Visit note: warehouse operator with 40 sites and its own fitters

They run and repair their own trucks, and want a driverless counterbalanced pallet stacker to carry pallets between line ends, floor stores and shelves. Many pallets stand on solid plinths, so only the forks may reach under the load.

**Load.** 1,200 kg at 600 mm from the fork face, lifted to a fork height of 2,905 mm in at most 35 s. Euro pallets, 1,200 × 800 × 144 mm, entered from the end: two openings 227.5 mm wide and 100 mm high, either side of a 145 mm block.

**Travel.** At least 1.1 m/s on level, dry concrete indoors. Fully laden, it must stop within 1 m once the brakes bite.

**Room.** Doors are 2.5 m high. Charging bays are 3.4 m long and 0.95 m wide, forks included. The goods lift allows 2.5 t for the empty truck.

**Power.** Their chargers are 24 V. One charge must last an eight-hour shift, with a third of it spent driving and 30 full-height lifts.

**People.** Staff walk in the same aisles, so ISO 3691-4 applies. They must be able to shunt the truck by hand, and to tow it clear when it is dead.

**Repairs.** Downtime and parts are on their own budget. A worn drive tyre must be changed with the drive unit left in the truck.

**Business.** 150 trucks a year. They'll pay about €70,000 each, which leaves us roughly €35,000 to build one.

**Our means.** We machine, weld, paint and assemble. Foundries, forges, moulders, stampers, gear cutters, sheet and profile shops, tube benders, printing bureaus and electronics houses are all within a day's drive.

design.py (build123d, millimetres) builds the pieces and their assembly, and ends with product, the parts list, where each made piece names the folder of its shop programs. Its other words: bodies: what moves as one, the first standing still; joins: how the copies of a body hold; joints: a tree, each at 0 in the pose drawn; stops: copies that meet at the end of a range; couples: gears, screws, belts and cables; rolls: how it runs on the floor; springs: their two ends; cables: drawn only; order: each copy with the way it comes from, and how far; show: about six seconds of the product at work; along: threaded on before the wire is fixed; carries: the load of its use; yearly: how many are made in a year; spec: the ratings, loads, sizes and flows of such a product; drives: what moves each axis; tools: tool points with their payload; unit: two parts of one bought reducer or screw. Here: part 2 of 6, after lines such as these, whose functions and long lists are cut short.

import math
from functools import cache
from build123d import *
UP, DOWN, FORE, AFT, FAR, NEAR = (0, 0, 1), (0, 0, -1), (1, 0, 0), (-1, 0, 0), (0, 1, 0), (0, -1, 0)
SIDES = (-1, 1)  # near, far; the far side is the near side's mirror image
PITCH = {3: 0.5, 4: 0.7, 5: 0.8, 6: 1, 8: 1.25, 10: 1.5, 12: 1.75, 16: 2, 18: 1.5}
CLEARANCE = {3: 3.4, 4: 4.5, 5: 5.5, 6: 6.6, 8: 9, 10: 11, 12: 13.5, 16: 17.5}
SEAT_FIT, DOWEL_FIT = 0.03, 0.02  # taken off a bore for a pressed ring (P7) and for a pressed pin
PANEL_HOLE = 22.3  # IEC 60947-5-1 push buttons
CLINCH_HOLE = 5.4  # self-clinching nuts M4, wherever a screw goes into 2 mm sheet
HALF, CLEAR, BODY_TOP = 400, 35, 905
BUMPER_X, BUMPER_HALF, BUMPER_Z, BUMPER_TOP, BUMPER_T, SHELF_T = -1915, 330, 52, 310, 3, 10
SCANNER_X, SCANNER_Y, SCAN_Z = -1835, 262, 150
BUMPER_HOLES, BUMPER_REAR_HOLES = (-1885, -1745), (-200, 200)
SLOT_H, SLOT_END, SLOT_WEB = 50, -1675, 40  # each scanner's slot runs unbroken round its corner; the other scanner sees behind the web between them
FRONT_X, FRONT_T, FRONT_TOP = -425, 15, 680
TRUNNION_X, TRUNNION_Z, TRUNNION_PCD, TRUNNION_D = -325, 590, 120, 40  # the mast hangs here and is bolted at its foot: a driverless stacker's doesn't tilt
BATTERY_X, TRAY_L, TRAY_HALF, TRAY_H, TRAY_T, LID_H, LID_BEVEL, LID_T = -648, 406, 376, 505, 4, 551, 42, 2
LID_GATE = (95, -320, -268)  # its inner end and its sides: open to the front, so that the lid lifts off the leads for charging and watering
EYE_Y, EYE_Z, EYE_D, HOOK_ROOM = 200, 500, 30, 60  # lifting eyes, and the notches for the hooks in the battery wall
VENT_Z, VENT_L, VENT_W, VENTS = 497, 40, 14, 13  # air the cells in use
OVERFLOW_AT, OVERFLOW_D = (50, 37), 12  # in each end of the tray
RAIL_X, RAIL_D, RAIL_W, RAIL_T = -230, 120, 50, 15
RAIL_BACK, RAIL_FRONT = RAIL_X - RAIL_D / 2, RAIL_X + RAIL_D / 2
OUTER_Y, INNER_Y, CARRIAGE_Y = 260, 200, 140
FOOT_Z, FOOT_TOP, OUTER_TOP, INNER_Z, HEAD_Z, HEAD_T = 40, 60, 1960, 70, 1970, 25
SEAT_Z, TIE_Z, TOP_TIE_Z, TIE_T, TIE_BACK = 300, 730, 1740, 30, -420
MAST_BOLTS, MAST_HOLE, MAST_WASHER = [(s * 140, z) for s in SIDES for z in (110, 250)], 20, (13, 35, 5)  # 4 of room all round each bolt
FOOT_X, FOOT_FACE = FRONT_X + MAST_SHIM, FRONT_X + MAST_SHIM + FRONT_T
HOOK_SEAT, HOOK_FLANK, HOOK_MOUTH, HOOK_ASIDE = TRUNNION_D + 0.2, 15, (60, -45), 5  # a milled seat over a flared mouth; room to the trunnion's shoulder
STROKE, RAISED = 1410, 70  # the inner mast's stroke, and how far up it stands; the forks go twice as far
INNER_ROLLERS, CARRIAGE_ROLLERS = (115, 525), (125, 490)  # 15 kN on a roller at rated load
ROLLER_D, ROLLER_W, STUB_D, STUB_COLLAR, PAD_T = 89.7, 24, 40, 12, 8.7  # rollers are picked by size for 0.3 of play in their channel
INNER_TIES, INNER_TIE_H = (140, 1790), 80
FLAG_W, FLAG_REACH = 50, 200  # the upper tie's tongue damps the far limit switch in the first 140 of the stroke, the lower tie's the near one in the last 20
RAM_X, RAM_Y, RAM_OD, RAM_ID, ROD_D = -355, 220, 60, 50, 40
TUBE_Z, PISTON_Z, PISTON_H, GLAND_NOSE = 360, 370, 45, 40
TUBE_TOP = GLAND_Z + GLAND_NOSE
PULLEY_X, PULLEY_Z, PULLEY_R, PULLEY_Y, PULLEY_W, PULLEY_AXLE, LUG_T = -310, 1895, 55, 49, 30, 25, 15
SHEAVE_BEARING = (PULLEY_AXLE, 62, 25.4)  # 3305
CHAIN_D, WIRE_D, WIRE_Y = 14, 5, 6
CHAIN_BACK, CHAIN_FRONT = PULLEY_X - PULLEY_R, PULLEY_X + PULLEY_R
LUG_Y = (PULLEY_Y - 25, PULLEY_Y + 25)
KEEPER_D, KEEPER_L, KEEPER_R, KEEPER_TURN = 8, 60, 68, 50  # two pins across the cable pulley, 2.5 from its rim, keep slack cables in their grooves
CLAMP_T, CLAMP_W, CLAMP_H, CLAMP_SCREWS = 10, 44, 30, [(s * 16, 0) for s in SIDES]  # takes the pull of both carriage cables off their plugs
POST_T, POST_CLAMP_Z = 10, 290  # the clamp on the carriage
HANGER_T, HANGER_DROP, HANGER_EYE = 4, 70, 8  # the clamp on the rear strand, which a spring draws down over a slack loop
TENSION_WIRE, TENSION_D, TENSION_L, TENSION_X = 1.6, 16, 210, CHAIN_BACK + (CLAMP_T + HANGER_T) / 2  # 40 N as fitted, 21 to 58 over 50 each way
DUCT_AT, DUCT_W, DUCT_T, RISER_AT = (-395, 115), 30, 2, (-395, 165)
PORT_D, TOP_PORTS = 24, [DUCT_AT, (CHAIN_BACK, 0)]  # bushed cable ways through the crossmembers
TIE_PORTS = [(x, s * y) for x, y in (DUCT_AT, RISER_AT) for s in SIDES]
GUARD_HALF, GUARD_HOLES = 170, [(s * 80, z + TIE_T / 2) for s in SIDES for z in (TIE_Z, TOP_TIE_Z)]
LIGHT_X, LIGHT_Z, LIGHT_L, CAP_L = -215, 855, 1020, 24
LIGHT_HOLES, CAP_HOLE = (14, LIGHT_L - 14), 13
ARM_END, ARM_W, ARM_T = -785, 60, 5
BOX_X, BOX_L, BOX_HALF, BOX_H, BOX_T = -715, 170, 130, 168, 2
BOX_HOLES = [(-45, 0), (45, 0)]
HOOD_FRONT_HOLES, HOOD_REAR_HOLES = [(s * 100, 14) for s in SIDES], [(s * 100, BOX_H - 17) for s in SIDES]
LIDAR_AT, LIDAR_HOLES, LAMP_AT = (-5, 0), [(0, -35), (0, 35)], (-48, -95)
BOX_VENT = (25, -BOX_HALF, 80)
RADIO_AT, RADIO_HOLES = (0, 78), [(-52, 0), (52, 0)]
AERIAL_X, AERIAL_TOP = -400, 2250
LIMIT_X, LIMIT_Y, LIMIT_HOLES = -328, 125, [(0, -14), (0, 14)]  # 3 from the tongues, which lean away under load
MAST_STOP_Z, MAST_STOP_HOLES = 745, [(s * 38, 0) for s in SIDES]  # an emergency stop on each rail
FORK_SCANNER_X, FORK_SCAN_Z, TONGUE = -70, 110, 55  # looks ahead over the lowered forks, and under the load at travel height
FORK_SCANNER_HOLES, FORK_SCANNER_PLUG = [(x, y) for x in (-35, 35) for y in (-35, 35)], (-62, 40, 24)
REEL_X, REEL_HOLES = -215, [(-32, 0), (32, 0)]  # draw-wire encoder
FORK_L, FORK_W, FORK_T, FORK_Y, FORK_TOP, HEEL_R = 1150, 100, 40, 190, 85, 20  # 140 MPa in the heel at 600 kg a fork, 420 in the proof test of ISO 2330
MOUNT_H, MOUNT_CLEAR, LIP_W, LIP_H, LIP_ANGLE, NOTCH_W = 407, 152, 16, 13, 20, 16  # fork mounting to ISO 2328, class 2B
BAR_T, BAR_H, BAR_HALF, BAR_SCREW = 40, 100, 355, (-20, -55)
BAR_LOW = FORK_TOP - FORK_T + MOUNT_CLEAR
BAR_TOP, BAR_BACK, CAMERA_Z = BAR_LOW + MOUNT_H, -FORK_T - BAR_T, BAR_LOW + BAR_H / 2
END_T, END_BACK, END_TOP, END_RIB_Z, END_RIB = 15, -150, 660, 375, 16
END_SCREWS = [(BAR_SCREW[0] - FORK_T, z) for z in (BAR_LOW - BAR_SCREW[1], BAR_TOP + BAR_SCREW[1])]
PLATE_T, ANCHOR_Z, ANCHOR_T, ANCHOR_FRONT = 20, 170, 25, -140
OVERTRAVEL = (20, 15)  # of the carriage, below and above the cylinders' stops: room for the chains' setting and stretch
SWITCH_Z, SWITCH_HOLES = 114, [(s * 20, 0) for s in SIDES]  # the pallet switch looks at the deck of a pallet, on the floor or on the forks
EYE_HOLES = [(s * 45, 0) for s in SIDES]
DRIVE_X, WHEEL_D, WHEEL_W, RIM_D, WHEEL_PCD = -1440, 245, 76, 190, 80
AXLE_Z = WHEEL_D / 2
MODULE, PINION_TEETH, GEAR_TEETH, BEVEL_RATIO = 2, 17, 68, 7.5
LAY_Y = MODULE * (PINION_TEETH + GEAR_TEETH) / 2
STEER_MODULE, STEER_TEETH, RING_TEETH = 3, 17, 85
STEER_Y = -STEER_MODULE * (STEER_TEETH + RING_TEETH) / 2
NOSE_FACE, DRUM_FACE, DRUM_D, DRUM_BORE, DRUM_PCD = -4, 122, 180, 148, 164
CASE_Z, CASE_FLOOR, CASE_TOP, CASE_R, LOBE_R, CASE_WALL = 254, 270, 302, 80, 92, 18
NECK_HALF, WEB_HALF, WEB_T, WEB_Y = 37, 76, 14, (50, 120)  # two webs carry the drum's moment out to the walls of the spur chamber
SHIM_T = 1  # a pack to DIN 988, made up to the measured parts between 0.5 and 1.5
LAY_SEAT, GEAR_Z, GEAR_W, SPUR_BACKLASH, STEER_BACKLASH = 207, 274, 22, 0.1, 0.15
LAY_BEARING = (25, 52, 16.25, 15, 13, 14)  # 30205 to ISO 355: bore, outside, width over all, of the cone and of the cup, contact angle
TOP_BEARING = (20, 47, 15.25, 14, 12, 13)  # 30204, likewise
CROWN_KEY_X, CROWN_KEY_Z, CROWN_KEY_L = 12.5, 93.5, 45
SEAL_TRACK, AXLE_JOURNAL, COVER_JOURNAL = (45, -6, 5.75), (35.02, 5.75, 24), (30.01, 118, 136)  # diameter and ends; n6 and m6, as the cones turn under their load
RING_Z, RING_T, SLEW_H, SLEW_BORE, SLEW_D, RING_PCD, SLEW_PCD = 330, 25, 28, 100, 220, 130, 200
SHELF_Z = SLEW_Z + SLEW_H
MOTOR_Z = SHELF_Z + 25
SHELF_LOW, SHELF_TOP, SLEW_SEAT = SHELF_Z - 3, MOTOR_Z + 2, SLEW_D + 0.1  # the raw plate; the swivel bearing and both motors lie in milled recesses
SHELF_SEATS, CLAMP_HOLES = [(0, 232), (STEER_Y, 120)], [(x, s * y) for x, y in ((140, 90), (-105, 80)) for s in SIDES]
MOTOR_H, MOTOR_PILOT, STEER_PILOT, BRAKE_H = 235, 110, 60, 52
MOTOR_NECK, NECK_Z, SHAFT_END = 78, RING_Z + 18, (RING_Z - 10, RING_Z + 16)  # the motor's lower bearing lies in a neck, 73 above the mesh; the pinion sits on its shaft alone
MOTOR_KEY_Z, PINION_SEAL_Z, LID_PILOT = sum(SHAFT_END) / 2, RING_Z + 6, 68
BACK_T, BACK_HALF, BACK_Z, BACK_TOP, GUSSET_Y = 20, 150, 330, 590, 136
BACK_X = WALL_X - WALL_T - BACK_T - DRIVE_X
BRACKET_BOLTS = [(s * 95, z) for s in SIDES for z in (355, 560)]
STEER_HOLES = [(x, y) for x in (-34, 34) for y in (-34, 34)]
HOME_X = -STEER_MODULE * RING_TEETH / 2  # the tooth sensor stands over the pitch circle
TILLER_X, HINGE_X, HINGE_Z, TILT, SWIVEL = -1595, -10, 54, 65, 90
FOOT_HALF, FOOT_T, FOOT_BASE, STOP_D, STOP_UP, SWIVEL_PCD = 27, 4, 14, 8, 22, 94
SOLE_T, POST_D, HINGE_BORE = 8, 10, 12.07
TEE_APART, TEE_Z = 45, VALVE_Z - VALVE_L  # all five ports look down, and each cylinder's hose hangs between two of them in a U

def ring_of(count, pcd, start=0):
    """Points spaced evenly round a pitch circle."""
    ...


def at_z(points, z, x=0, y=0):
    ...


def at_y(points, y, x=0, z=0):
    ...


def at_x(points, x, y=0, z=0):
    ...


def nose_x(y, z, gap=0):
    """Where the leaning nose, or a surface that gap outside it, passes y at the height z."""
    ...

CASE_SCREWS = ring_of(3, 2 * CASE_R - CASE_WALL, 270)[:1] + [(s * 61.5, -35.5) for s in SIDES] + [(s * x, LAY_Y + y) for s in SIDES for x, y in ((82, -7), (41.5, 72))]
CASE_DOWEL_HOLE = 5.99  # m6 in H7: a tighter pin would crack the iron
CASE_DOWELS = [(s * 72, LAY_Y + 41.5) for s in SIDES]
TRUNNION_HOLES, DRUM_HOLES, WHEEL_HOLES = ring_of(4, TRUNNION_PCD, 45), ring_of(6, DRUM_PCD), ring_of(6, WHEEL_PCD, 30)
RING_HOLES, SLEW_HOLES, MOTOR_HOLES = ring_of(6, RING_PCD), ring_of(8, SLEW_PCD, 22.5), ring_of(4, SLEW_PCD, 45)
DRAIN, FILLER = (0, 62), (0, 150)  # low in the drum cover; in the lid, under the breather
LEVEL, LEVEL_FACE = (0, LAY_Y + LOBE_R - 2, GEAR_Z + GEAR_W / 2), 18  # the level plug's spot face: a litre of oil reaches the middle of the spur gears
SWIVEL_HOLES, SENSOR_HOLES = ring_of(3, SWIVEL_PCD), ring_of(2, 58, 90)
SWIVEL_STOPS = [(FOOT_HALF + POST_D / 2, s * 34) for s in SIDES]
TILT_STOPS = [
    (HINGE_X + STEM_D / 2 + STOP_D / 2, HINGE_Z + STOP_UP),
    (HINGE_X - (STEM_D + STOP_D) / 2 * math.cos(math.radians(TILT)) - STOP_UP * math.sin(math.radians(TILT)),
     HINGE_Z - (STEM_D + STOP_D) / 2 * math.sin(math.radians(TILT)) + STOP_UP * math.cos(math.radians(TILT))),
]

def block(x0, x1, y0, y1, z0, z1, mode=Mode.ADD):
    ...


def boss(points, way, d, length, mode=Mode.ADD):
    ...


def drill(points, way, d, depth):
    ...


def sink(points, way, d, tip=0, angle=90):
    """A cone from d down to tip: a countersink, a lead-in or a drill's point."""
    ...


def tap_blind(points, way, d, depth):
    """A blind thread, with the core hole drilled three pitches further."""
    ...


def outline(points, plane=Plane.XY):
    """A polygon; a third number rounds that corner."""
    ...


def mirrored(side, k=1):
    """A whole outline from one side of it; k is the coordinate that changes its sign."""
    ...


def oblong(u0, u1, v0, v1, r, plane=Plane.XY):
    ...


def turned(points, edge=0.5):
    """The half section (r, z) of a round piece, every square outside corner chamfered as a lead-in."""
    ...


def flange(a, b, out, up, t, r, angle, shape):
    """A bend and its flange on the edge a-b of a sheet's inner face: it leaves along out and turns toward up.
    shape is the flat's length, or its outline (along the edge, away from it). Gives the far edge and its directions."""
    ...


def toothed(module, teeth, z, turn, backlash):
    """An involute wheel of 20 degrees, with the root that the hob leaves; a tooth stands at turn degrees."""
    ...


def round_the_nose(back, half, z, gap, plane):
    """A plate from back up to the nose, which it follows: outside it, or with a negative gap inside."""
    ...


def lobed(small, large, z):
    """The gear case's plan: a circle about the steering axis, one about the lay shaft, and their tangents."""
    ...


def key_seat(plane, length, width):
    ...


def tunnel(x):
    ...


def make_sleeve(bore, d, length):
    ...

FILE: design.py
@cache
def make_scanner_hood():
    t, r, slot = BUMPER_T, 3, (SCAN_Z - SLOT_H / 2, SCAN_Z + SLOT_H / 2)
    back, half, z, drop = BUMPER_X + t + r, BUMPER_HALF - t - r, BUMPER_TOP - t, BUMPER_TOP - t - r - BUMPER_Z + 4
    with BuildPart() as part:
        extrude(round_the_nose(back, half, z, 3, Plane.XY.offset(z)), t)
        flange((back, 4 - half, z), (back, half - 4, z), AFT, DOWN, t, r, 90, drop)
        top, foot = nose_x(half, z, 3) - back - 4, nose_x(half + r, BUMPER_Z - 4, 3) - back - 4
        for s in SIDES:
            flange((back + 4, s * half, z), (back + 4 + top, s * half, z), (0, s, 0), DOWN, t, r, 90, [(0, 0), (top, 0), (foot, drop), (-6, drop), (-6, 4), (0, 4)])
            drill([(x, s * BUMPER_HALF, BUMPER_Z + SHELF_T / 2) for x in BUMPER_HOLES], (0, -s, 0), CLEARANCE[5], t)
            extrude(oblong(s * SLOT_WEB, s * HALF, *slot, 15, Plane.YZ.offset(BUMPER_X)), t, mode=Mode.SUBTRACT)
            extrude(oblong(BUMPER_X - 30, SLOT_END, *slot, 15, Plane.XZ.offset(-s * BUMPER_HALF)), t, dir=(0, -s, 0), mode=Mode.SUBTRACT)
        drill([(BUMPER_X, y, BUMPER_Z + SHELF_T / 2) for y in BUMPER_REAR_HOLES], FORE, CLEARANCE[5], t)
    return part.part


# ---------------------------------------------------------------- battery


@cache
def make_battery_tray():
    t, r = TRAY_T, 4
    x, y = TRAY_L / 2, TRAY_HALF - t - r
    with BuildPart() as part:
        block(-x, x, -y, y, 0, t)
        for s in SIDES:
            flange((-x, s * y, t), (x, s * y, t), (0, s, 0), UP, t, r, 90, TRAY_H - t - r)
        drill(at_y([OVERFLOW_AT], -TRAY_HALF), FAR, OVERFLOW_D, 2 * TRAY_HALF)
    return part.part


@cache
def make_tray_wall():
    y, shoulder = TRAY_HALF - TRAY_T, TRAY_HALF - LID_BEVEL - 2
    with BuildPart() as part:
        side = [(-y, TRAY_T, 5), (y, TRAY_T, 5), (y, LID_H - LID_BEVEL), (shoulder, LID_H), (-shoulder, LID_H), (-y, LID_H - LID_BEVEL)]
        extrude(outline(side, Plane.YZ), TRAY_T / 2, both=True)
        drill([(-TRAY_T / 2, s * EYE_Y, EYE_Z) for s in SIDES], FORE, EYE_D, TRAY_T)
        with BuildSketch(Plane.YZ):
            with Locations((0, VENT_Z)), GridLocations(VENT_W + 10, 1, VENTS, 1):
                SlotOverall(VENT_L, VENT_W, rotation=90)
        extrude(amount=TRAY_T, both=True, mode=Mode.SUBTRACT)
    return part.part


def lid_gate(grow, z):
    x, near, far = LID_GATE
    return oblong(x - grow, TRAY_L, near - grow, far + grow, 12 + grow, Plane.XY.offset(z))


@cache
def make_battery_lid():
    t, r = LID_T, 2
    setback = r * math.tan(math.pi / 8)
    x, y = TRAY_L / 2, TRAY_HALF + 0.5 - LID_BEVEL - setback
    with BuildPart() as part:
        block(-x, x, -y, y, 0, t)
        extrude(lid_gate(0, 0), t, mode=Mode.SUBTRACT)
        for s in SIDES:
            flange((s * x, LID_GATE[2] + 6 if s > 0 else 4 - y, 0), (s * x, y - 4, 0), (s, 0, 0), DOWN, t, r, 90, 22)
            bevel = flange((-x, s * y, 0), (x, s * y, 0), (0, s, 0), DOWN, t, r, 45, LID_BEVEL * math.sqrt(2) - 2 * setback)
            flange(*bevel, t, r, 45, 16)
    return part.part


# ---------------------------------------------------------------- mast


def channel(length):
    """Rolled mast channel; its back lies on y = 0 and it opens toward +y."""
    block(-RAIL_D / 2, RAIL_D / 2, 0, RAIL_W, 0, length)
    block(RAIL_T - RAIL_D / 2, RAIL_D / 2 - RAIL_T, RAIL_T, RAIL_W, 0, length, Mode.SUBTRACT)


LIGHT_SCREWS = [LIGHT_Z + z for z in LIGHT_HOLES]
CAP_SCREWS = [LIGHT_Z - CAP_HOLE, LIGHT_Z + LIGHT_L + CAP_HOLE]


@cache
def make_outer_rail(side):
    with BuildPart() as part:
        channel(OUTER_TOP - FOOT_TOP)
        tap_blind([(side * (RAIL_X - LIGHT_X), 0, z - FOOT_TOP) for z in LIGHT_SCREWS + CAP_SCREWS], FAR, 4, 9)
        tap_blind(at_y(MAST_STOP_HOLES, 0, 0, MAST_STOP_Z - FOOT_TOP), FAR, 4, 9)
    return part.part


def make_near_rail():
    return make_outer_rail(-1)


def make_far_rail():
    return make_outer_rail(1)


@cache
def make_inner_rail():
    with BuildPart() as part:
        channel(HEAD_Z - INNER_Z)
        drill([(0, 0, z - INNER_Z) for z in INNER_ROLLERS], FAR, STUB_D, RAIL_T)
    return part.part


@cache
def make_mast_foot():
    """Its tongue carries the fork scanner."""
    t, front = FOOT_TOP - FOOT_Z, RAIL_FRONT + 10
    with BuildPart() as part:
        extrude(outline(mirrored([(FOOT_FACE, OUTER_Y), (front, OUTER_Y), (front, TONGUE, 15), (FORK_SCANNER_X + TONGUE, TONGUE, 15)])), t, dir=UP)
        drill(at_z(REEL_HOLES, 0, REEL_X), UP, 5, t)
        drill(at_z(FORK_SCANNER_HOLES, 0, FORK_SCANNER_X), UP, CLEARANCE[5], t)
    return part.part


TEE_HOLES = [(s * TEE_APART / 2, TEE_Z - 18) for s in SIDES]


@cache
def make_foot_wall():
    with BuildPart() as part:
        block(0, FRONT_T, -OUTER_Y, OUTER_Y, FOOT_Z, SEAT_Z)
        extrude(tunnel(0), FRONT_T, dir=FORE, mode=Mode.SUBTRACT)
        drill(at_x(MAST_BOLTS, 0), FORE, MAST_HOLE, FRONT_T)
        drill(at_x(TEE_HOLES, 0), FORE, 6, FRONT_T)
    return part.part


def tie(back, seat, ports, ear=0):
    """A crossmember behind the rails, relieved for the inner mast, with holes for the cylinders and the cables."""
    y, relief = OUTER_Y - RAIL_W, RAIL_BACK - 25
    side = [(relief, y - 13, 4), (RAIL_BACK, y), (RAIL_BACK, OUTER_Y), *[(RAIL_BACK - 25, OUTER_Y + ear, 20)] * bool(ear), (back, OUTER_Y + ear, 20)]
    extrude(outline(mirrored(side)), TIE_T, dir=UP)
    drill([(RAM_X, s * RAM_Y, 0) for s in SIDES], UP, seat, TIE_T)
    drill(at_z(ports, 0), UP, PORT_D, TIE_T)


@cache
def make_ram_seat():
    with BuildPart() as part:
        tie(FOOT_X, 35.5, TIE_PORTS)
    return part.part


@cache
def make_mid_tie():
    with BuildPart() as part:
        tie(TIE_BACK, RAM_OD + 2, TIE_PORTS, 12)
        tap_blind([(TENSION_X, 0, TIE_T)], DOWN, 8, 16)
        tap_blind([(TIE_BACK, y, TIE_T / 2) for y, z in GUARD_HOLES[::2]], FORE, 6, 13)
    return part.part


@cache
def make_top_tie():
    with BuildPart() as part:
        tie(TIE_BACK, RAM_OD + 2, TOP_PORTS, 12)
        tap_blind([(TIE_BACK, y, TIE_T / 2) for y, z in GUARD_HOLES[::2]], FORE, 6, 13)
        drill([(CHAIN_BACK, s * PULLEY_Y, 0) for s in SIDES], UP, CLEARANCE[16], TIE_T)
        drill([(AERIAL_X, 0, 0)], UP, 12, TIE_T)
        tap_blind([p for s in SIDES for p in at_z(LIMIT_HOLES, 0, LIMIT_X, s * LIMIT_Y)], UP, 5, 13)
    return part.part


@cache
def make_mast_hook(stock=0):
    """The origin is the trunnion's axis; stock is what the torch leaves in the seat for the mill."""
    r, (mouth, low), middle = HOOK_SEAT / 2 - stock, HOOK_MOUTH, (TRUNNION_D - HOOK_SEAT) / 2
    with BuildPart() as part:
        extrude(outline([(-65, low, 10), (50, low), (130, -130, 10), (130, 110, 10), (10, 90), (-65, 55, 25)], Plane.XZ), PLATE_T / 2, both=True)
        drill([(0, -PLATE_T / 2, middle)], FAR, 2 * r, PLATE_T)
        way_in = [(r, middle), (r, stock - HOOK_FLANK), (HOOK_SEAT / 2 + 1, -HOOK_FLANK - 1), (mouth / 2, low)]
        extrude(outline(mirrored(way_in, 0), Plane.XZ), PLATE_T, both=True, mode=Mode.SUBTRACT)
    return part.part


@cache
def make_cable_duct():
    with BuildPart() as part:
        with BuildSketch():
            Rectangle(DUCT_W, DUCT_W)
            Rectangle(DUCT_W - 2 * DUCT_T, DUCT_W - 2 * DUCT_T, mode=Mode.SUBTRACT)
        extrude(amount=TOP_TIE_Z - TIE_Z - TIE_T)
    return part.part


@cache
def make_sensor_arm():
    with BuildPart() as part:
        block(ARM_END - TIE_BACK, 0, -ARM_W / 2, ARM_W / 2, 0, TIE_T)
        block(ARM_END - TIE_BACK, 0, ARM_T - ARM_W / 2, ARM_W / 2 - ARM_T, ARM_T, TIE_T - ARM_T, Mode.SUBTRACT)
        drill(at_z(BOX_HOLES, 0, BOX_X - TIE_BACK), UP, 5, ARM_T)
    return part.part


@cache
def make_mast_guard():
    top = TOP_TIE_Z + TIE_T
    with BuildPart() as part:
        extrude(oblong(-GUARD_HALF, GUARD_HALF, TIE_Z, top, 8, Plane.YZ), 2, dir=AFT)
        block(-2, 0, -ARM_W / 2 - 10, ARM_W / 2 + 10, TOP_TIE_Z - 10, top, Mode.SUBTRACT)
        with BuildSketch(Plane.YZ):
            with Locations((0, (TIE_Z + top) / 2)), GridLocations(24, 155, 13, 6):
                SlotOverall(143, 12, rotation=90)  # ISO 13857: the moving mast is over 100 mm behind them
        extrude(amount=-2, mode=Mode.SUBTRACT)
        drill(at_x(GUARD_HOLES, 0), AFT, CLEARANCE[6], 2)
    return part.part


@cache
def make_inner_tie():
    """As the upper one stands; the lower one is turned over."""
    y, z, near, far = INNER_Y - 10, INNER_TIE_H / 2, LIMIT_Y - FLAG_W / 2, LIMIT_Y + FLAG_W / 2
    with BuildPart() as part:
        side = [(-y, -z), (near, -z, 10), (near, -FLAG_REACH, 5), (far, -FLAG_REACH, 5), (far, -z, 10), (y, -z), (y, z), (-y, z)]
        extrude(outline(side, Plane.YZ), RAIL_T / 2, both=True)
    return part.part


@cache
def make_mast_head():
    back, ear, y = -380, -425, 295
    with BuildPart() as part:
        plan = [(RAIL_FRONT + 10, -y + 70, 10), (RAIL_FRONT + 10, y - 70, 10), (RAIL_BACK, y, 20), (ear, y, 20), (ear, 160, 20), (back, 110, 20), (back, -110, 20), (ear, -160, 20), (ear, -y, 20), (RAIL_BACK, -y, 20)]
        extrude(outline(plan), HEAD_T)
        drill([(RAM_X, s * RAM_Y, 0) for s in SIDES], UP, CLEARANCE[12], HEAD_T)
    return part.part


KEEPERS = [(s * KEEPER_R * math.sin(math.radians(KEEPER_TURN)), KEEPER_R * math.cos(math.radians(KEEPER_TURN))) for s in SIDES]


@cache
def make_pulley_lug():
    """The keeper pins are driven through an outer lug into the two inner ones."""
    with BuildPart() as part:
        extrude(outline(mirrored([(66, HEAD_Z - PULLEY_Z), (66, 30, 20), (32, -32, 25)], 0), Plane.XZ), LUG_T / 2, both=True)
        drill([(0, -LUG_T / 2, 0)], FAR, PULLEY_AXLE + 0.25, LUG_T)
        drill(at_y(KEEPERS, -LUG_T / 2), FAR, KEEPER_D, LUG_T)
    return part.part


AXLE_HALF = LUG_Y[1] + LUG_T / 2


@cache
def make_pulley_axle():
    """Ground shaft steel, h6."""
    with BuildPart() as part:
        revolve(turned([(0, -AXLE_HALF), (PULLEY_AXLE / 2, -AXLE_HALF), (PULLEY_AXLE / 2, AXLE_HALF), (0, AXLE_HALF)]), Axis.Z)
        for s in SIDES:
            tap_blind([(0, 0, s * AXLE_HALF)], (0, 0, -s), 10, 21)
    return part.part


@cache
def make_chain_pulley():
    tread, w, r, shoulder = PULLEY_R - CHAIN_D / 2, PULLEY_W / 2, (SHEAVE_BEARING[1] - SEAT_FIT) / 2, -SHEAVE_BEARING[2] / 2
    with BuildPart() as part:
        side = [(27, -w), (tread + 9, -w), (tread + 9, 4 - w), (tread, 4 - w), (tread, w - 4), (tread + 9, w - 4), (tread + 9, w), (r, w), (r, shoulder), (27, shoulder)]
        revolve(turned(side), Axis.Z)
    return part.part


SPACER_L = (LUG_Y[1] - LUG_Y[0] - LUG_T - SHEAVE_BEARING[2]) / 2 - 0.4


def make_pulley_spacer():
    return make_sleeve(PULLEY_AXLE + 0.1, 34, SPACER_L)


@cache
def make_cable_pulley():
    """A groove for each cable."""
    tread, w, half = PULLEY_R - WIRE_D / 2, LUG_Y[0] - LUG_T / 2 - 0.5, WIRE_D / 2 + 0.5
    with BuildPart() as part:
        side = [(PULLEY_AXLE / 2 + 0.05, w), (tread + 9, w), (tread + 9, WIRE_Y + half), (tread, WIRE_Y + half), (tread, WIRE_Y - half), (tread + 9, WIRE_Y - half)]
        revolve(turned(mirrored(side)), Axis.Z)
    return part.part


@cache
def make_spring_hanger():
    """The origin lies behind the middle of its cable clamp."""
    low = -HANGER_DROP - HANGER_EYE
    with BuildPart() as part:
        extrude(outline(mirrored([(CLAMP_W / 2, CLAMP_H / 2, 4), (CLAMP_W / 2, -CLAMP_H / 2, 4), (9, low, 6)], 0), Plane.YZ), HANGER_T, dir=FORE)
        drill(at_x(CLAMP_SCREWS, 0), FORE, 5, HANGER_T)
        drill([(0, 0, -HANGER_DROP)], FORE, HANGER_EYE, HANGER_T)
    return part.part


@cache
def make_roller_stub():
    end = STUB_COLLAR + ROLLER_W - 0.3
    with BuildPart() as part:
        revolve(turned([(0, -10), (STUB_D / 2 - 0.03, -10), (STUB_D / 2 - 0.03, 0), (25, 0), (25, STUB_COLLAR), (20, STUB_COLLAR), (20, end), (0, end)]), Axis.Z)
        tap_blind([(0, 0, end)], DOWN, 8, 15)
    return part.part


# ---------------------------------------------------------------- lift cylinders, their insides
# They work as plungers: oil fills both sides of the piston, which only guides and stops the rod, and the one moving seal is in the gland.

COLLAR_D, COLLAR_H, COLLAR_THREAD, COLLAR_BORE, BLEED_Z = 76, 44, (10, 30), 64, 5
GLAND_H, GLAND_BORE, GLAND_GROOVE, SEAL_GROOVE = GLAND_NOSE + COLLAR_H + 25, ROD_D + 0.4, 73, 88
GLAND_THREAD = (GLAND_NOSE + COLLAR_THREAD[0], GLAND_NOSE + COLLAR_THREAD[1] - 4)
GUIDE_BUSH, ROD_SEAL, WIPER = (ROD_D, 44, 30), (ROD_D, 48, 6.3), (ROD_D, 50, 7)  # seats to ISO 3547, ISO 5597 and ISO 6195
GUIDE_RING, GUIDE_RING_Z = (45, RAM_ID, 9.7), 4  # groove to ISO 10766
ROD_SOCKET, PISTON_WELL, TUBE_MOUTH = 12, 25, 1.5
WELD_GROOVE = (4.3, 7.5)  # depth and width of the foot's single bevel; 40 MPa in the weld at the top stop
ROD_LEAD_IN = (0.5, 2)  # ground, as the rod is longer than the lathe
ROD_L = HEAD_Z - PISTON_Z - PISTON_H + ROD_SOCKET


@cache
def make_cylinder_foot():
    """z = 0 on the seat; the burst valve screws into the port against a bonded seal, and its flange keeps the foot from lifting.
    The tube stands on a narrow land over a weld groove, which the spigot backs; the weld goes through the wall, is dressed flush, and is proved at 1.5 times the relief pressure."""
    low, top, (deep, wide) = TUBE_Z - SEAT_Z - TIE_T, PISTON_Z - SEAT_Z - TIE_T, WELD_GROOVE
    with BuildPart() as part:
        side = [(0, 1 - TIE_T), (17.5, 1 - TIE_T), (17.5, 0), (RAM_OD / 2, 0), (RAM_OD / 2, low - wide), (RAM_OD / 2 - deep, low), (RAM_ID / 2 - 0.1, low), (RAM_ID / 2 - 0.1, top), (0, top)]
        revolve(turned(side), Axis.Z)
        drill([(0, 0, 1 - TIE_T)], UP, 18, 20)
        drill([(0, 0, 1 - TIE_T)], UP, 18 - PITCH[18], top + TIE_T)
    return part.part


@cache
def make_cylinder_tube():
    """Honed tube, bore H8; its mouth is countersunk for the guide ring."""
    length, r, wide = TUBE_TOP - TUBE_Z, RAM_ID / 2, TUBE_MOUTH
    with BuildPart() as part:
        revolve(turned([(r, 0), (RAM_OD / 2, 0), (RAM_OD / 2, length), (r + wide, length), (r, length - wide)], 0), Axis.Z)
    return part.part


@cache
def make_cylinder_collar():
    """z = 0 at the tube's end, and its weld lies above the piston's track; M60 x 2, then the O-ring's bore with a lead-in of 16 degrees."""
    (low, high), r, rim = COLLAR_THREAD, COLLAR_BORE / 2, COLLAR_D / 2
    with BuildPart() as part:
        side = [(RAM_OD / 2 + 0.1, -20), (rim, -20), (rim, COLLAR_H), (r + 1, COLLAR_H), (r, COLLAR_H - 3.5), (r, high), (RAM_OD / 2, high), (RAM_OD / 2, low), (RAM_OD / 2 + 0.1, low)]
        revolve(turned(side), Axis.Z)
        drill([(-rim, 0, BLEED_Z)], FORE, 6, 10)
    return part.part


@cache
def make_gland():
    """z = 0 at its nose, which is the piston's upper stop. Inside: guide bush, rod seal, wiper; outside: thread, O-ring, two spanner holes."""
    bore, nose, land, head, (low, high) = GLAND_BORE / 2, RAM_ID / 2 - 0.3, COLLAR_BORE / 2 - 0.05, GLAND_NOSE + COLLAR_H, GLAND_THREAD
    bush, seal, wiper = (GUIDE_BUSH[1] - SEAT_FIT) / 2, ROD_SEAL[1] / 2, (WIPER[1] - SEAT_FIT) / 2
    with BuildPart() as part:
        outside = [(nose, 0), (nose, low), (RAM_OD / 2, low), (RAM_OD / 2, high), (28.5, high), (28.5, high + 4.15), (land, high + 4.15), (land, GLAND_GROOVE), (land - 2.3, GLAND_GROOVE),
                   (land - 2.3, GLAND_GROOVE + 4.15), (land, GLAND_GROOVE + 4.15), (land, head), (COLLAR_D / 2, head), (COLLAR_D / 2, GLAND_H)]
        inside = [(wiper, GLAND_H), (wiper, GLAND_H - WIPER[2]), (bore, GLAND_H - WIPER[2]), (bore, GUIDE_BUSH[2] + 0.5), (bush, GUIDE_BUSH[2] + 0.5), (bush, 0)]
        revolve(turned(outside + inside), Axis.Z)
        drill([(0, 0, SEAL_GROOVE)], UP, 2 * seal, ROD_SEAL[2])
        drill(at_z(ring_of(2, 63), GLAND_H), DOWN, 6, 7)
        sink(at_z(ring_of(2, 63), GLAND_H - 7), DOWN, 6, angle=118)
    return part.part


@cache
def make_cylinder_rod():
    """Both ends are alike, with a lead-in of 14 degrees; the seals go on over a fitting cone, which the end's thread holds."""
    r, (wide, long) = ROD_D / 2, ROD_LEAD_IN
    with BuildPart() as part:
        revolve(turned([(0, 0), (r - wide, 0), (r, long), (r, ROD_L - long), (r - wide, ROD_L), (0, ROD_L)], 0), Axis.Z)
        tap_blind([(0, 0, 0)], UP, 12, 26)
        tap_blind([(0, 0, ROD_L)], DOWN, 12, 26)
    return part.part


@cache
def make_piston():
    """Centred on the rod by its socket, and clear of the bore but for its guide ring; the oil passes by the recess, the screw's well and the cross hole."""
    r, root, socket, hole = RAM_ID / 2 - 0.5, GUIDE_RING[0] / 2, ROD_D / 2 + 0.02, CLEARANCE[12] / 2
    low, high, floor = GUIDE_RING_Z, GUIDE_RING_Z + GUIDE_RING[2], PISTON_H - ROD_SOCKET
    with BuildPart() as part:
        side = [(19, 0), (r, 0), (r, low), (root, low), (root, high), (r, high), (r, PISTON_H), (socket, PISTON_H), (socket, floor), (hole, floor), (hole, PISTON_WELL), (10.5, PISTON_WELL), (10.5, 2), (19, 2)]
        revolve(turned(side), Axis.Z)
        drill([(0, -r, PISTON_WELL - 5)], FAR, 5, 2 * r)
    return part.part


# ---------------------------------------------------------------- carriage


@cache
def make_roller_plate():
    """Its front edge takes both bars, and low down the pallet switch."""
    back, low, top, bar = RAIL_BACK + 10, FOOT_TOP + OVERTRAVEL[0], HEAD_Z - STROKE - OVERTRAVEL[1], BAR_TOP - LIP_H - 1
    with BuildPart() as part:
        side = [(back, low, 10), (BAR_BACK, low, 4), (BAR_BACK, bar), (BAR_BACK - 25, bar, 10), (RAIL_FRONT + 20, top, 20), (back, top, 10)]
        extrude(outline(side, Plane.XZ), PLATE_T / 2, both=True)
        drill([(RAIL_X, -PLATE_T / 2, z) for z in CARRIAGE_ROLLERS], FAR, STUB_D, PLATE_T)
        tap_blind([(BAR_BACK, 0, SWITCH_Z + z) for z, y in SWITCH_HOLES], AFT, 4, 9)
    return part.part


def lip_back(depth):
    """From the carriage's face to the lip's sloping flank, so far under its crest."""
    return LIP_W + depth * math.tan(math.radians(LIP_ANGLE))


BAR_SECTION = [(0, 0), (-LIP_W, 0), (-lip_back(LIP_H), -LIP_H), (-BAR_T, -LIP_H), (-BAR_T, -BAR_H), (0, -BAR_H)]


def fork_bar():
    """A carriage bar, with its face on x = 0 and its lip's crest on z = 0; its ends are tapped for the end plates."""
    extrude(outline(BAR_SECTION, Plane.XZ), BAR_HALF, both=True)
    for s in SIDES:
        tap_blind(at_y([BAR_SCREW], s * BAR_HALF), (0, -s, 0), 12, 24)


@cache
def make_carriage_bar():
    """The lower bar, which lies lip down, with the camera's seat."""
    with BuildPart() as part:
        fork_bar()
        drill([(0, 0, -BAR_H / 2)], AFT, 18, BAR_T)
        tap_blind(at_x(EYE_HOLES, 0, 0, -BAR_H / 2), AFT, 5, 13)
    return part.part


@cache
def make_hook_bar():
    """The upper bar, notched for the forks' latches."""
    with BuildPart() as part:
        fork_bar()
        for s in SIDES:
            block(-BAR_T, 0, s * FORK_Y - NOTCH_W / 2, s * FORK_Y + NOTCH_W / 2, -LIP_H, 0, Mode.SUBTRACT)
    return part.part


@cache
def make_end_plate():
    """Screwed on after the forks, which it keeps from sliding off."""
    low = BAR_LOW - 4
    with BuildPart() as part:
        extrude(outline([(END_BACK, low, 8), (-20, low, 20), (-8, END_TOP, 30), (END_BACK, END_TOP, 15)], Plane.XZ), END_T / 2, both=True)
        drill(at_y(END_SCREWS, -END_T / 2), FAR, CLEARANCE[12], END_T)
    return part.part


@cache
def make_end_rib():
    """Rubs on what would else catch the end plate's screws."""
    with BuildPart() as part:
        block(END_BACK + 10, -25, -END_RIB / 2, END_RIB / 2, -END_RIB / 2, END_RIB / 2)
    return part.part


@cache
def make_anchor_plate():
    with BuildPart() as part:
        block(RAIL_BACK + 10, ANCHOR_FRONT, PLATE_T - CARRIAGE_Y, CARRIAGE_Y - PLATE_T, 0, ANCHOR_T)
        drill([(CHAIN_FRONT, s * PULLEY_Y, 0) for s in SIDES], UP, CLEARANCE[16], ANCHOR_T)
    return part.part


@cache
def make_clamp_post():
    """Stands on the anchor plate; the origin lies behind the middle of its cable clamp."""
    with BuildPart() as part:
        foot = ANCHOR_Z + ANCHOR_T - POST_CLAMP_Z
        extrude(outline(mirrored([(CLAMP_W / 2 + 2, CLAMP_H / 2, 4), (CLAMP_W / 2 + 2, foot)], 0), Plane.YZ), POST_T, dir=FORE)
        drill(at_x(CLAMP_SCREWS, 0), FORE, 5, POST_T)
    return part.part


# ---------------------------------------------------------------- lights and mast head


LIGHT_RAIL = [(-22, 0), (22, 0), (22, 2.5), (19, 2.5), (19, 5.5), (22, 5.5), (22, 8), (16, 8), (16, 3), (-16, 3), (-16, 8), (-22, 8), (-22, 5.5), (-19, 5.5), (-19, 2.5), (-22, 2.5)]


def arch(r):
    """Half of the diffuser's outside (r = 24.3) or inside, from its foot to its crown."""
    return [(r * math.cos(math.radians(a)), 8 + (r - 6) * math.sin(math.radians(a))) for a in range(0, 91, 10)]


DIFFUSER = [(19.6, 2.9), (24.3, 2.9), *arch(24.3)[:-1]]

DIFFUSER_IN = [(19.6, 5.1), (22.3, 5.1), *arch(22.3)[:-1]]
DIFFUSER = [*DIFFUSER, arch(24.3)[-1], *[(-x, y) for x, y in DIFFUSER[::-1]], *[(-x, y) for x, y in DIFFUSER_IN], arch(22.3)[-1], *DIFFUSER_IN[::-1]]


@cache
def make_light_rail():
    with BuildPart() as part:
        extrude(outline(LIGHT_RAIL), LIGHT_L)
        drill([(0, 0, z) for z in LIGHT_HOLES], FAR, CLEARANCE[4], 3)
    return part.part


@cache
def make_diffuser():
    with BuildPart() as part:
        extrude(outline(DIFFUSER), LIGHT_L)
    return part.part


@cache
def make_light_cap():
    """Closes the light's end at z = 0, and lets its lead out."""
    with BuildPart() as part:
        extrude(outline([(-25, 0), (25, 0), (25, 27, 18), (-25, 27, 18)]), CAP_L, dir=DOWN)
        chamfer(part.faces().sort_by(Axis.Z)[0].edges().filter_by(lambda e: e.center().Y > 1), 3)
        drill([(0, 0, -CAP_HOLE)], FAR, CLEARANCE[4], 5)
        drill([(0, 5, -CAP_HOLE)], FAR, 9, 25)
        drill([(s * 11.5, 9, 0) for s in SIDES], DOWN, 6, CAP_L)
    return part.part


@cache
def make_sensor_box():
    """Floor, back and sides; z = 0 under the floor."""
    t, r = BOX_T, 2
    x, y, high = BOX_L / 2 - t - t - r, BOX_HALF - t - r, BOX_H - t - t - r - 0.5
    with BuildPart() as part:
        block(-x, x, -y, y, 0, t)
        for s in SIDES:
            length = 2 * x - 6
            side = [(0, 0), (length, 0), (length, 3), (length + 6, 3), (length + 6, high - 2), (length + 4, high), (-4, high), (-6, high - 2), (-6, 3), (0, 3)]
            flange((3 - x, s * y, t), (x - 3, s * y, t), (0, s, 0), UP, t, r, 90, side)
            flange((x, s * 50, t), (x, s * (y - 4), t), FORE, UP, t, r, 90, 20)
        flange((-x, 4 - y, t), (-x, y - 4, t), AFT, UP, t, r, 90, high - 3)
        drill(at_x(HOOD_FRONT_HOLES, 0), FORE, CLINCH_HOLE, BOX_L)
        drill(at_x(HOOD_REAR_HOLES, 0), AFT, CLINCH_HOLE, BOX_L)
        drill(at_z(BOX_HOLES, 0), UP, CLEARANCE[5], t)
        drill(at_z(RADIO_HOLES, 0, *RADIO_AT), UP, CLEARANCE[4], t)
        drill([BOX_VENT], FAR, PANEL_HOLE, t)
    return part.part


@cache
def make_sensor_hood():
    t, r = BOX_T, 2
    x = BOX_L / 2 - t - r
    with BuildPart() as part:
        block(-x, x, -BOX_HALF, BOX_HALF, BOX_H - t, BOX_H)
        for s, drop in ((-1, 28), (1, BOX_H)):
            flange((s * x, -BOX_HALF, BOX_H - t), (s * x, BOX_HALF, BOX_H - t), (s, 0, 0), DOWN, t, r, 90, drop - t - r)
        block(0, BOX_L, -ARM_W / 2 - 8, ARM_W / 2 + 8, 0, TIE_T + 28, Mode.SUBTRACT)
        drill(at_x(HOOD_FRONT_HOLES, 0), FORE, CLEARANCE[4], BOX_L)
        drill(at_x(HOOD_REAR_HOLES, 0), AFT, CLEARANCE[4], BOX_L)
        drill(at_z(LIDAR_HOLES, BOX_H, *LIDAR_AT), DOWN, CLEARANCE[5], t)
        drill(at_z([LIDAR_AT, LAMP_AT], BOX_H), DOWN, PANEL_HOLE, t)
    return part.part


# ---------------------------------------------------------------- drive unit


def gabled(low, high, under, over):
    """A band across the parting whose two faces stand out in the middle."""
    return [(-100, low), *[(0, low - under)] * bool(under), (100, low), (100, high), *[(0, high + over)] * bool(over), (-100, high)]


@cache
def case_body(stock=0):
    """The gear case's outside; it parts on x = 0, and stock lies on the three faces that are machined."""
    rise, ridge, (front, rear) = 2.6, 2 * bool(stock), WEB_Y  # over 100 mm, as draft
    with BuildPart() as drum:
        side = [(0, NOSE_FACE - 10), (47, NOSE_FACE - 10), (47, 41, 4), (DRUM_D / 2, 49, 8), (DRUM_D / 2, DRUM_FACE + 10), (0, DRUM_FACE + 10)]
        revolve(outline(side, Plane.XY.offset(AXLE_Z)), Axis((0, 0, AXLE_Z), FAR))
        extrude(outline(gabled(NOSE_FACE - stock, DRUM_FACE + stock, ridge, ridge)), CASE_Z, dir=UP, mode=Mode.INTERSECT)
    with BuildPart() as leg:
        side = [(WEB_HALF, front + 2, 4), (WEB_HALF, front + WEB_T - 1, 4), (NECK_HALF, front + WEB_T, 12), (NECK_HALF, rear - WEB_T, 12), (WEB_HALF, rear - WEB_T + 1, 4), (WEB_HALF, rear - 2, 4)]
        extrude(lobed(CASE_R - 1, LOBE_R - 1, CASE_Z + rise), 5)
        extrude(outline([(0, front), *side, (0, rear), *[(-x, y, r) for x, y, r in side[::-1]]], Plane.XY.offset(CASE_Z + rise)), CASE_Z - AXLE_Z - 20, dir=DOWN)
        fillet(leg.faces().filter_by(Plane.XY).sort_by(Axis.Z)[1].inner_wires()[0].edges(), 7)
    with BuildPart() as part:
        extrude(lobed(CASE_R, LOBE_R, CASE_Z - 5), 70)
        extrude(outline(gabled(CASE_Z + rise, CASE_TOP + stock, rise, ridge), Plane.XZ), 200, both=True, mode=Mode.INTERSECT)
        add([leg.part, drum.part])
    return part.part


@cache
def case_core(prints=0):
    """The room inside the gear case as it is cast, and how far its three prints stand out."""
    with BuildPart() as part:
        extrude(lobed(CASE_R - CASE_WALL, LOBE_R - CASE_WALL, CASE_FLOOR), CASE_TOP - CASE_FLOOR + 1 + prints)
        fillet(part.edges().group_by(Axis.Z)[0], 3)
        boss([(0, LAY_Y, AXLE_Z)], UP, 45, CASE_FLOOR - AXLE_Z + 1)
        room = [(0, NOSE_FACE - 1 - prints), (31, NOSE_FACE - 1 - prints), (31, 54, 4), (71, 59, 6), (71, DRUM_FACE + 1 + prints), (0, DRUM_FACE + 1 + prints)]
        revolve(outline(room, Plane.XY.offset(AXLE_Z)), Axis((0, 0, AXLE_Z), FAR))
    return part.part


def seat(point, way, d, depth):
    """A bored seat with its lead-in."""
    drill([point], way, d, depth)
    sink([point], way, d + 1, d)


@cache
def make_gear_case():
    outside, core = case_body(), case_core()
    with BuildPart() as part:
        add(outside)
        add(core, mode=Mode.SUBTRACT)
        seat((0, LAY_Y, CASE_FLOOR), DOWN, LAY_BEARING[1] - SEAT_FIT, CASE_FLOOR - LAY_SEAT + SHIM_T)
        seat((0, NOSE_FACE, AXLE_Z), FAR, 72 - SEAT_FIT, 28)
        seat((0, DRUM_FACE, AXLE_Z), NEAR, DRUM_BORE, 12)
        tap_blind(at_y(DRUM_HOLES, DRUM_FACE, 0, AXLE_Z), NEAR, 6, 13)
        tap_blind(at_z(CASE_SCREWS, CASE_TOP), DOWN, 8, 19)
        dowel_holes(at_z(CASE_DOWELS, CASE_TOP), DOWN, CASE_DOWEL_HOLE)
        drill([LEVEL], FAR, LEVEL_FACE, 5)
        drill([LEVEL], NEAR, 10, CASE_WALL)
    return part.part


def dowel_holes(points, way, d):
    drill(points, way, d, 11)
    drill(points, way, 5.8, 13)
    sink([Vector(p) + Vector(way) * 13 for p in points], way, 5.8, angle=118)


LID_STOCK, TOP_SEAT, TOP_RELIEF = 1, TOP_BEARING[2] + SHIM_T, (37, 18)


@cache
def lid_blank(stock):
    with BuildPart() as part:
        extrude(lobed(CASE_R + 3, LOBE_R + 3, CASE_TOP - stock), RING_Z - CASE_TOP + 2 * stock)
        drill([(0, 0, CASE_TOP - stock)], UP, LID_PILOT, RING_Z - CASE_TOP + 2 * stock)
    return part.part


@cache
def make_case_lid():
    """Faced on both sides; bedded on liquid sealant, and the ring gear on it likewise. Pilot, bearing seat and dowels are bored from below, in one set-up."""
    plate = lid_blank(0)
    with BuildPart() as part:
        add(plate)
        sink([(0, 0, RING_Z)], DOWN, LID_PILOT + 1, LID_PILOT)
        seat((0, LAY_Y, CASE_TOP), UP, TOP_BEARING[1] - SEAT_FIT, TOP_SEAT)
        drill([(0, LAY_Y, CASE_TOP)], UP, *TOP_RELIEF)
        drill(at_z(CASE_SCREWS, RING_Z), DOWN, CLEARANCE[8], RING_Z - CASE_TOP)
        drill(at_z(CASE_SCREWS, RING_Z), DOWN, 15, 9)
        tap_blind(at_z(RING_HOLES + [FILLER], RING_Z), DOWN, 10, 18)
        drill(at_z([FILLER], RING_Z), DOWN, 10 - PITCH[10], RING_Z - CASE_TOP)
        dowel_holes(at_z(CASE_DOWELS, CASE_TOP), UP, 6 + DOWEL_FIT)
    return part.part


@cache
def make_drum_cover():
    """z runs along the wheel axle from the steering axis."""
    r, face, bore = DRUM_BORE / 2 - 0.06, DRUM_FACE, (62 - SEAT_FIT) / 2
    with BuildPart() as part:
        side = [(27, face - 10), (r, face - 10), (r, face - 7), (r - 2.35, face - 7), (r - 2.35, face - 2.85), (r, face - 2.85), (r, face), (DRUM_D / 2, face), (DRUM_D / 2, face + 10),
                (41, face + 10), (41, face + 36), (bore, face + 36), (bore, face - 2), (27, face - 2)]
        revolve(turned(side), Axis.Z)
        drill(at_z(DRUM_HOLES, face), UP, CLEARANCE[6], 10)
        drill(at_z([DRAIN], face - 10), UP, 10, 20)
    return part.part


@cache
def make_wheel_shaft():
    """Ground for the seal and for both cones, which are pressed on; between them it is relieved to a sliding fit."""
    track, axle, cover = ([(d / 2, z) for z in ends] for d, *ends in (SEAL_TRACK, AXLE_JOURNAL, COVER_JOURNAL))
    slide, end = 17.49, COVER_JOURNAL[2]
    with BuildPart() as part:
        revolve(turned([(0, -30), (24.98, -30), (24.98, -20), (52, -20), (52, SEAL_TRACK[1]), *track, *axle, (slide, AXLE_JOURNAL[2] + 1), (slide, COVER_JOURNAL[1]), *cover, (0, end)]), Axis.Z)
        tap_blind([(0, 0, end)], DOWN, 10, 21)
        drill(at_z(WHEEL_HOLES, -20), UP, 10, 14)
        extrude(key_seat(Plane((CROWN_KEY_X, 0, CROWN_KEY_Z), x_dir=UP, z_dir=FORE), CROWN_KEY_L, 10), 6, dir=FORE, mode=Mode.SUBTRACT)  # DIN 6885
    return part.part


def make_shaft_spacer():
    """Faced to length at assembly, which sets the bevel set's backlash; the crown shim then sets the play of the taper rollers."""
    return make_sleeve(35.1, 45, 46)


@cache
def make_wheel_centre():
    w = WHEEL_W / 2
    with BuildPart() as part:
        revolve(turned([(25, -32), (78, -32), (78, -w), (RIM_D / 2, -w), (RIM_D / 2, w), (82, w), (82, -20), (25, -20)], 1), Axis.Z)
        drill(at_z(WHEEL_HOLES, -32), UP, CLEARANCE[10], 12)
    return part.part


def keyway(width, to, length):
    """In a hub, to DIN 6885."""
    block(0, to, -width / 2, width / 2, 0, length, Mode.SUBTRACT)


def gear_rim(module, teeth, z, width, turn, cut, backlash=SPUR_BACKLASH):
    """The toothed part of a gear, or the blank that it is hobbed from."""
    if cut:
        extrude(toothed(module, teeth, z, turn, backlash), width, dir=UP)
    else:
        boss([(0, 0, z)], UP, module * (teeth + 2), width)


LAY_KEY, STEER_KEY = (8, 15.8), (6, 12.8)  # width, reach from the axis


@cache
def make_lay_gear(cut=True):
    top = CASE_TOP - GEAR_Z
    with BuildPart() as part:
        gear_rim(MODULE, GEAR_TEETH, 0, GEAR_W, 270 + 180 / GEAR_TEETH, cut)
        revolve(turned([(0, 0), (10, 0), (20, GEAR_W - 1), (20, top), (0, top)]), Axis.Z)
        seat((0, 0, 0), UP, 25, top)
        if cut:
            keyway(*LAY_KEY, top)
    return part.part


KEYWAY_END, PINION_TOP = (z - GEAR_Z for z in SHAFT_END)
PINION_HUB, HUB_SPAN, PINION_WELL = 40, (KEYWAY_END + 9, PINION_TOP), (11, 7)  # the seal's track; the room for the screw's head
PINION_BORE, PINION_FLOOR = 20, KEYWAY_END - 2


@cache
def make_motor_pinion(cut=True):
    """z = 0 at the lay gear's underside. The neck lets the hob run out, and the cross hole the keyway.
    It is pressed onto the motor's keyed shaft, and screwed against its shoulder on liquid sealant."""
    top, r, socket = PINION_TOP, PINION_HUB / 2, PINION_TOP - PINION_FLOOR
    with BuildPart() as part:
        gear_rim(MODULE, PINION_TEETH, -1, GEAR_W + 2, 90, cut)
        side = [(0, GEAR_W), (14, GEAR_W), (14, KEYWAY_END - 7), (r - 1, KEYWAY_END - 7), (r - 1, HUB_SPAN[0] - 3), (r, HUB_SPAN[0]), (r, top), (0, top)]
        revolve(turned(side), Axis.Z)
        seat((0, 0, top), DOWN, PINION_BORE, socket)
        drill([(0, 0, top)], DOWN, 18, socket + 3)
        sink([(0, 0, top - socket - 3)], DOWN, 18, angle=118)
        drill([(0, 0, -1)], UP, *PINION_WELL)
        if cut:
            drill([(0, 0, -1)], UP, CLEARANCE[6], KEYWAY_END)
            drill([(0, 0, KEYWAY_END)], FORE, 8, 20)
            with Locations((0, 0, KEYWAY_END)):
                keyway(*STEER_KEY, top - KEYWAY_END)
    return part.part


@cache
def make_ring_gear(cut=True):
    """Piloted in the case lid below and in the swivel bearing above; the motor's neck hangs in its bore, and under that sits the pinion's seal."""
    low, high, floor = LID_PILOT / 2 - 0.01, SLEW_BORE / 2 - 0.01, NECK_Z - RING_Z - 3
    with BuildPart() as part:
        gear_rim(STEER_MODULE, RING_TEETH, 0, RING_T, 270 + 180 / RING_TEETH, cut, STEER_BACKLASH)
        revolve(turned([(0, -4), (low, -4), (low, 1), (high, RING_T - 1), (high, RING_T + 5), (0, RING_T + 5)]), Axis.Z)
        seat((0, 0, RING_T + 5), DOWN, MOTOR_NECK + 6, RING_T + 5 - floor)
        seat((0, 0, floor), DOWN, 62, floor + RING_Z - PINION_SEAL_Z)
        drill([(0, 0, -4)], UP, 56, RING_T)
        drill(at_z(RING_HOLES, 0), UP, CLEARANCE[10], RING_T)
    return part.part


@cache
def make_steering_pinion(cut=True):
    with BuildPart() as part:
        gear_rim(STEER_MODULE, STEER_TEETH, 0, RING_T + 1, 90, cut, STEER_BACKLASH)
        seat((0, 0, RING_T + 1), DOWN, 20, RING_T + 1)
        if cut:
            keyway(*STEER_KEY, RING_T + 1)
    return part.part


@cache
def make_bracket_shelf(milled=True):
    """Milled after welding: the swivel bearing's recess and both motors' pilots in one set-up, which centres the gear case under the motor."""
    t, lobe = SHELF_TOP - SHELF_LOW, 68
    with BuildPart() as part:
        plan = [(BACK_X, -BACK_HALF), (BACK_X, BACK_HALF), (-20, BACK_HALF, 60), (-148, 80, 60), (-148, -80, 60), (-lobe, STEER_Y - lobe, 20), (lobe, STEER_Y - lobe, 20), (lobe + 20, -BACK_HALF, 10)]
        extrude(outline(plan, Plane.XY.offset(SHELF_LOW)), t, dir=UP)
        for points, d in (([(0, 0)], MOTOR_PILOT), ([(0, STEER_Y)], STEER_PILOT), (SLEW_HOLES + CLAMP_HOLES, CLEARANCE[8]), (MOTOR_HOLES, 10), ([(HOME_X, 0)], 12)):
            drill(at_z(points, SHELF_LOW), UP, d, t)
        drill(at_z(STEER_HOLES, SHELF_LOW, 0, STEER_Y), UP, 6, t)
        if milled:
            seat((0, 0, SHELF_LOW), UP, SLEW_SEAT, SHELF_Z - SHELF_LOW)
            for (y, d), pilot in zip(SHELF_SEATS, (MOTOR_PILOT, STEER_PILOT)):
                drill([(0, y, MOTOR_Z)], UP, d, SHELF_TOP - MOTOR_Z)
                sink([(0, y, MOTOR_Z)], DOWN, pilot + 1, pilot)
    return part.part


@cache
def make_bracket_back():
    with BuildPart() as part:
        extrude(oblong(-BACK_HALF, BACK_HALF, BACK_Z, BACK_TOP, 12, Plane.YZ), BACK_T)
        drill(at_x(BRACKET_BOLTS, 0), FORE, 16, BACK_T)
    return part.part


@cache
def make_bracket_gusset():
    high = BACK_TOP - SHELF_TOP - 15
    with BuildPart() as part:
        extrude(outline([(0, 0), (0, high), (-15, high), (-45, 55, 120), (-130, 15), (-130, 0)], Plane.XZ), 6, both=True)
    return part.part


# ---------------------------------------------------------------- tiller


@cache
def make_swivel_housing():
    r = 46.98 / 2  # N7
    with BuildPart() as part:
        revolve(turned([(r, -40), (35, -40), (35, 0), (60, 0), (60, 10), (r, 10), (r, -2), (21, -2), (21, -28), (r, -28)]), Axis.Z)
        drill(at_z(SWIVEL_HOLES, 0), UP, CLEARANCE[6], 10)
        drill(at_z(SWIVEL_STOPS, 0), UP, POST_D - DOWEL_FIT, 10)
        tap_blind(at_z(SENSOR_HOLES, -40), UP, 4, 10)
    return part.part


@cache
def make_swivel_shaft():
    """Hollow for the tiller's lead; M24 x 1.5 for the lock nut, which carries the angle sensor's magnet ring."""
    with BuildPart() as part:
        side = [(6, -52), (12, -52), (12, -41.15), (10.8, -41.15), (10.8, -38), (12.5, -38), (12.5, 10), (16, 10), (16, FOOT_BASE), (12, FOOT_BASE), (12, FOOT_BASE + SOLE_T + 3), (6, FOOT_BASE + SOLE_T + 3)]
        revolve(turned(side), Axis.Z)
    return part.part


FOOT_BACK, FOOT_FRONT = -50, 24


@cache
def make_tiller_foot():
    with BuildPart() as part:
        block(FOOT_BACK, FOOT_FRONT, FOOT_T - FOOT_HALF, FOOT_HALF - FOOT_T, FOOT_BASE, FOOT_BASE + SOLE_T)
        drill([(0, 0, FOOT_BASE)], UP, 24.2, SOLE_T)
    return part.part


@cache
def make_tiller_cheek():
    top = HINGE_Z + STOP_UP + 10
    with BuildPart() as part:
        side = [(FOOT_BACK, FOOT_BASE), (FOOT_FRONT, FOOT_BASE), (FOOT_FRONT, top, 8), (-8, top, 12), (FOOT_BACK, 52, 12)]
        extrude(outline(side, Plane.XZ), FOOT_T / 2, both=True)
        drill([(HINGE_X, -FOOT_T / 2, HINGE_Z)], FAR, 12 - DOWEL_FIT, FOOT_T)
        drill(at_y(TILT_STOPS, -FOOT_T / 2), FAR, STOP_D - DOWEL_FIT, FOOT_T)
    return part.part
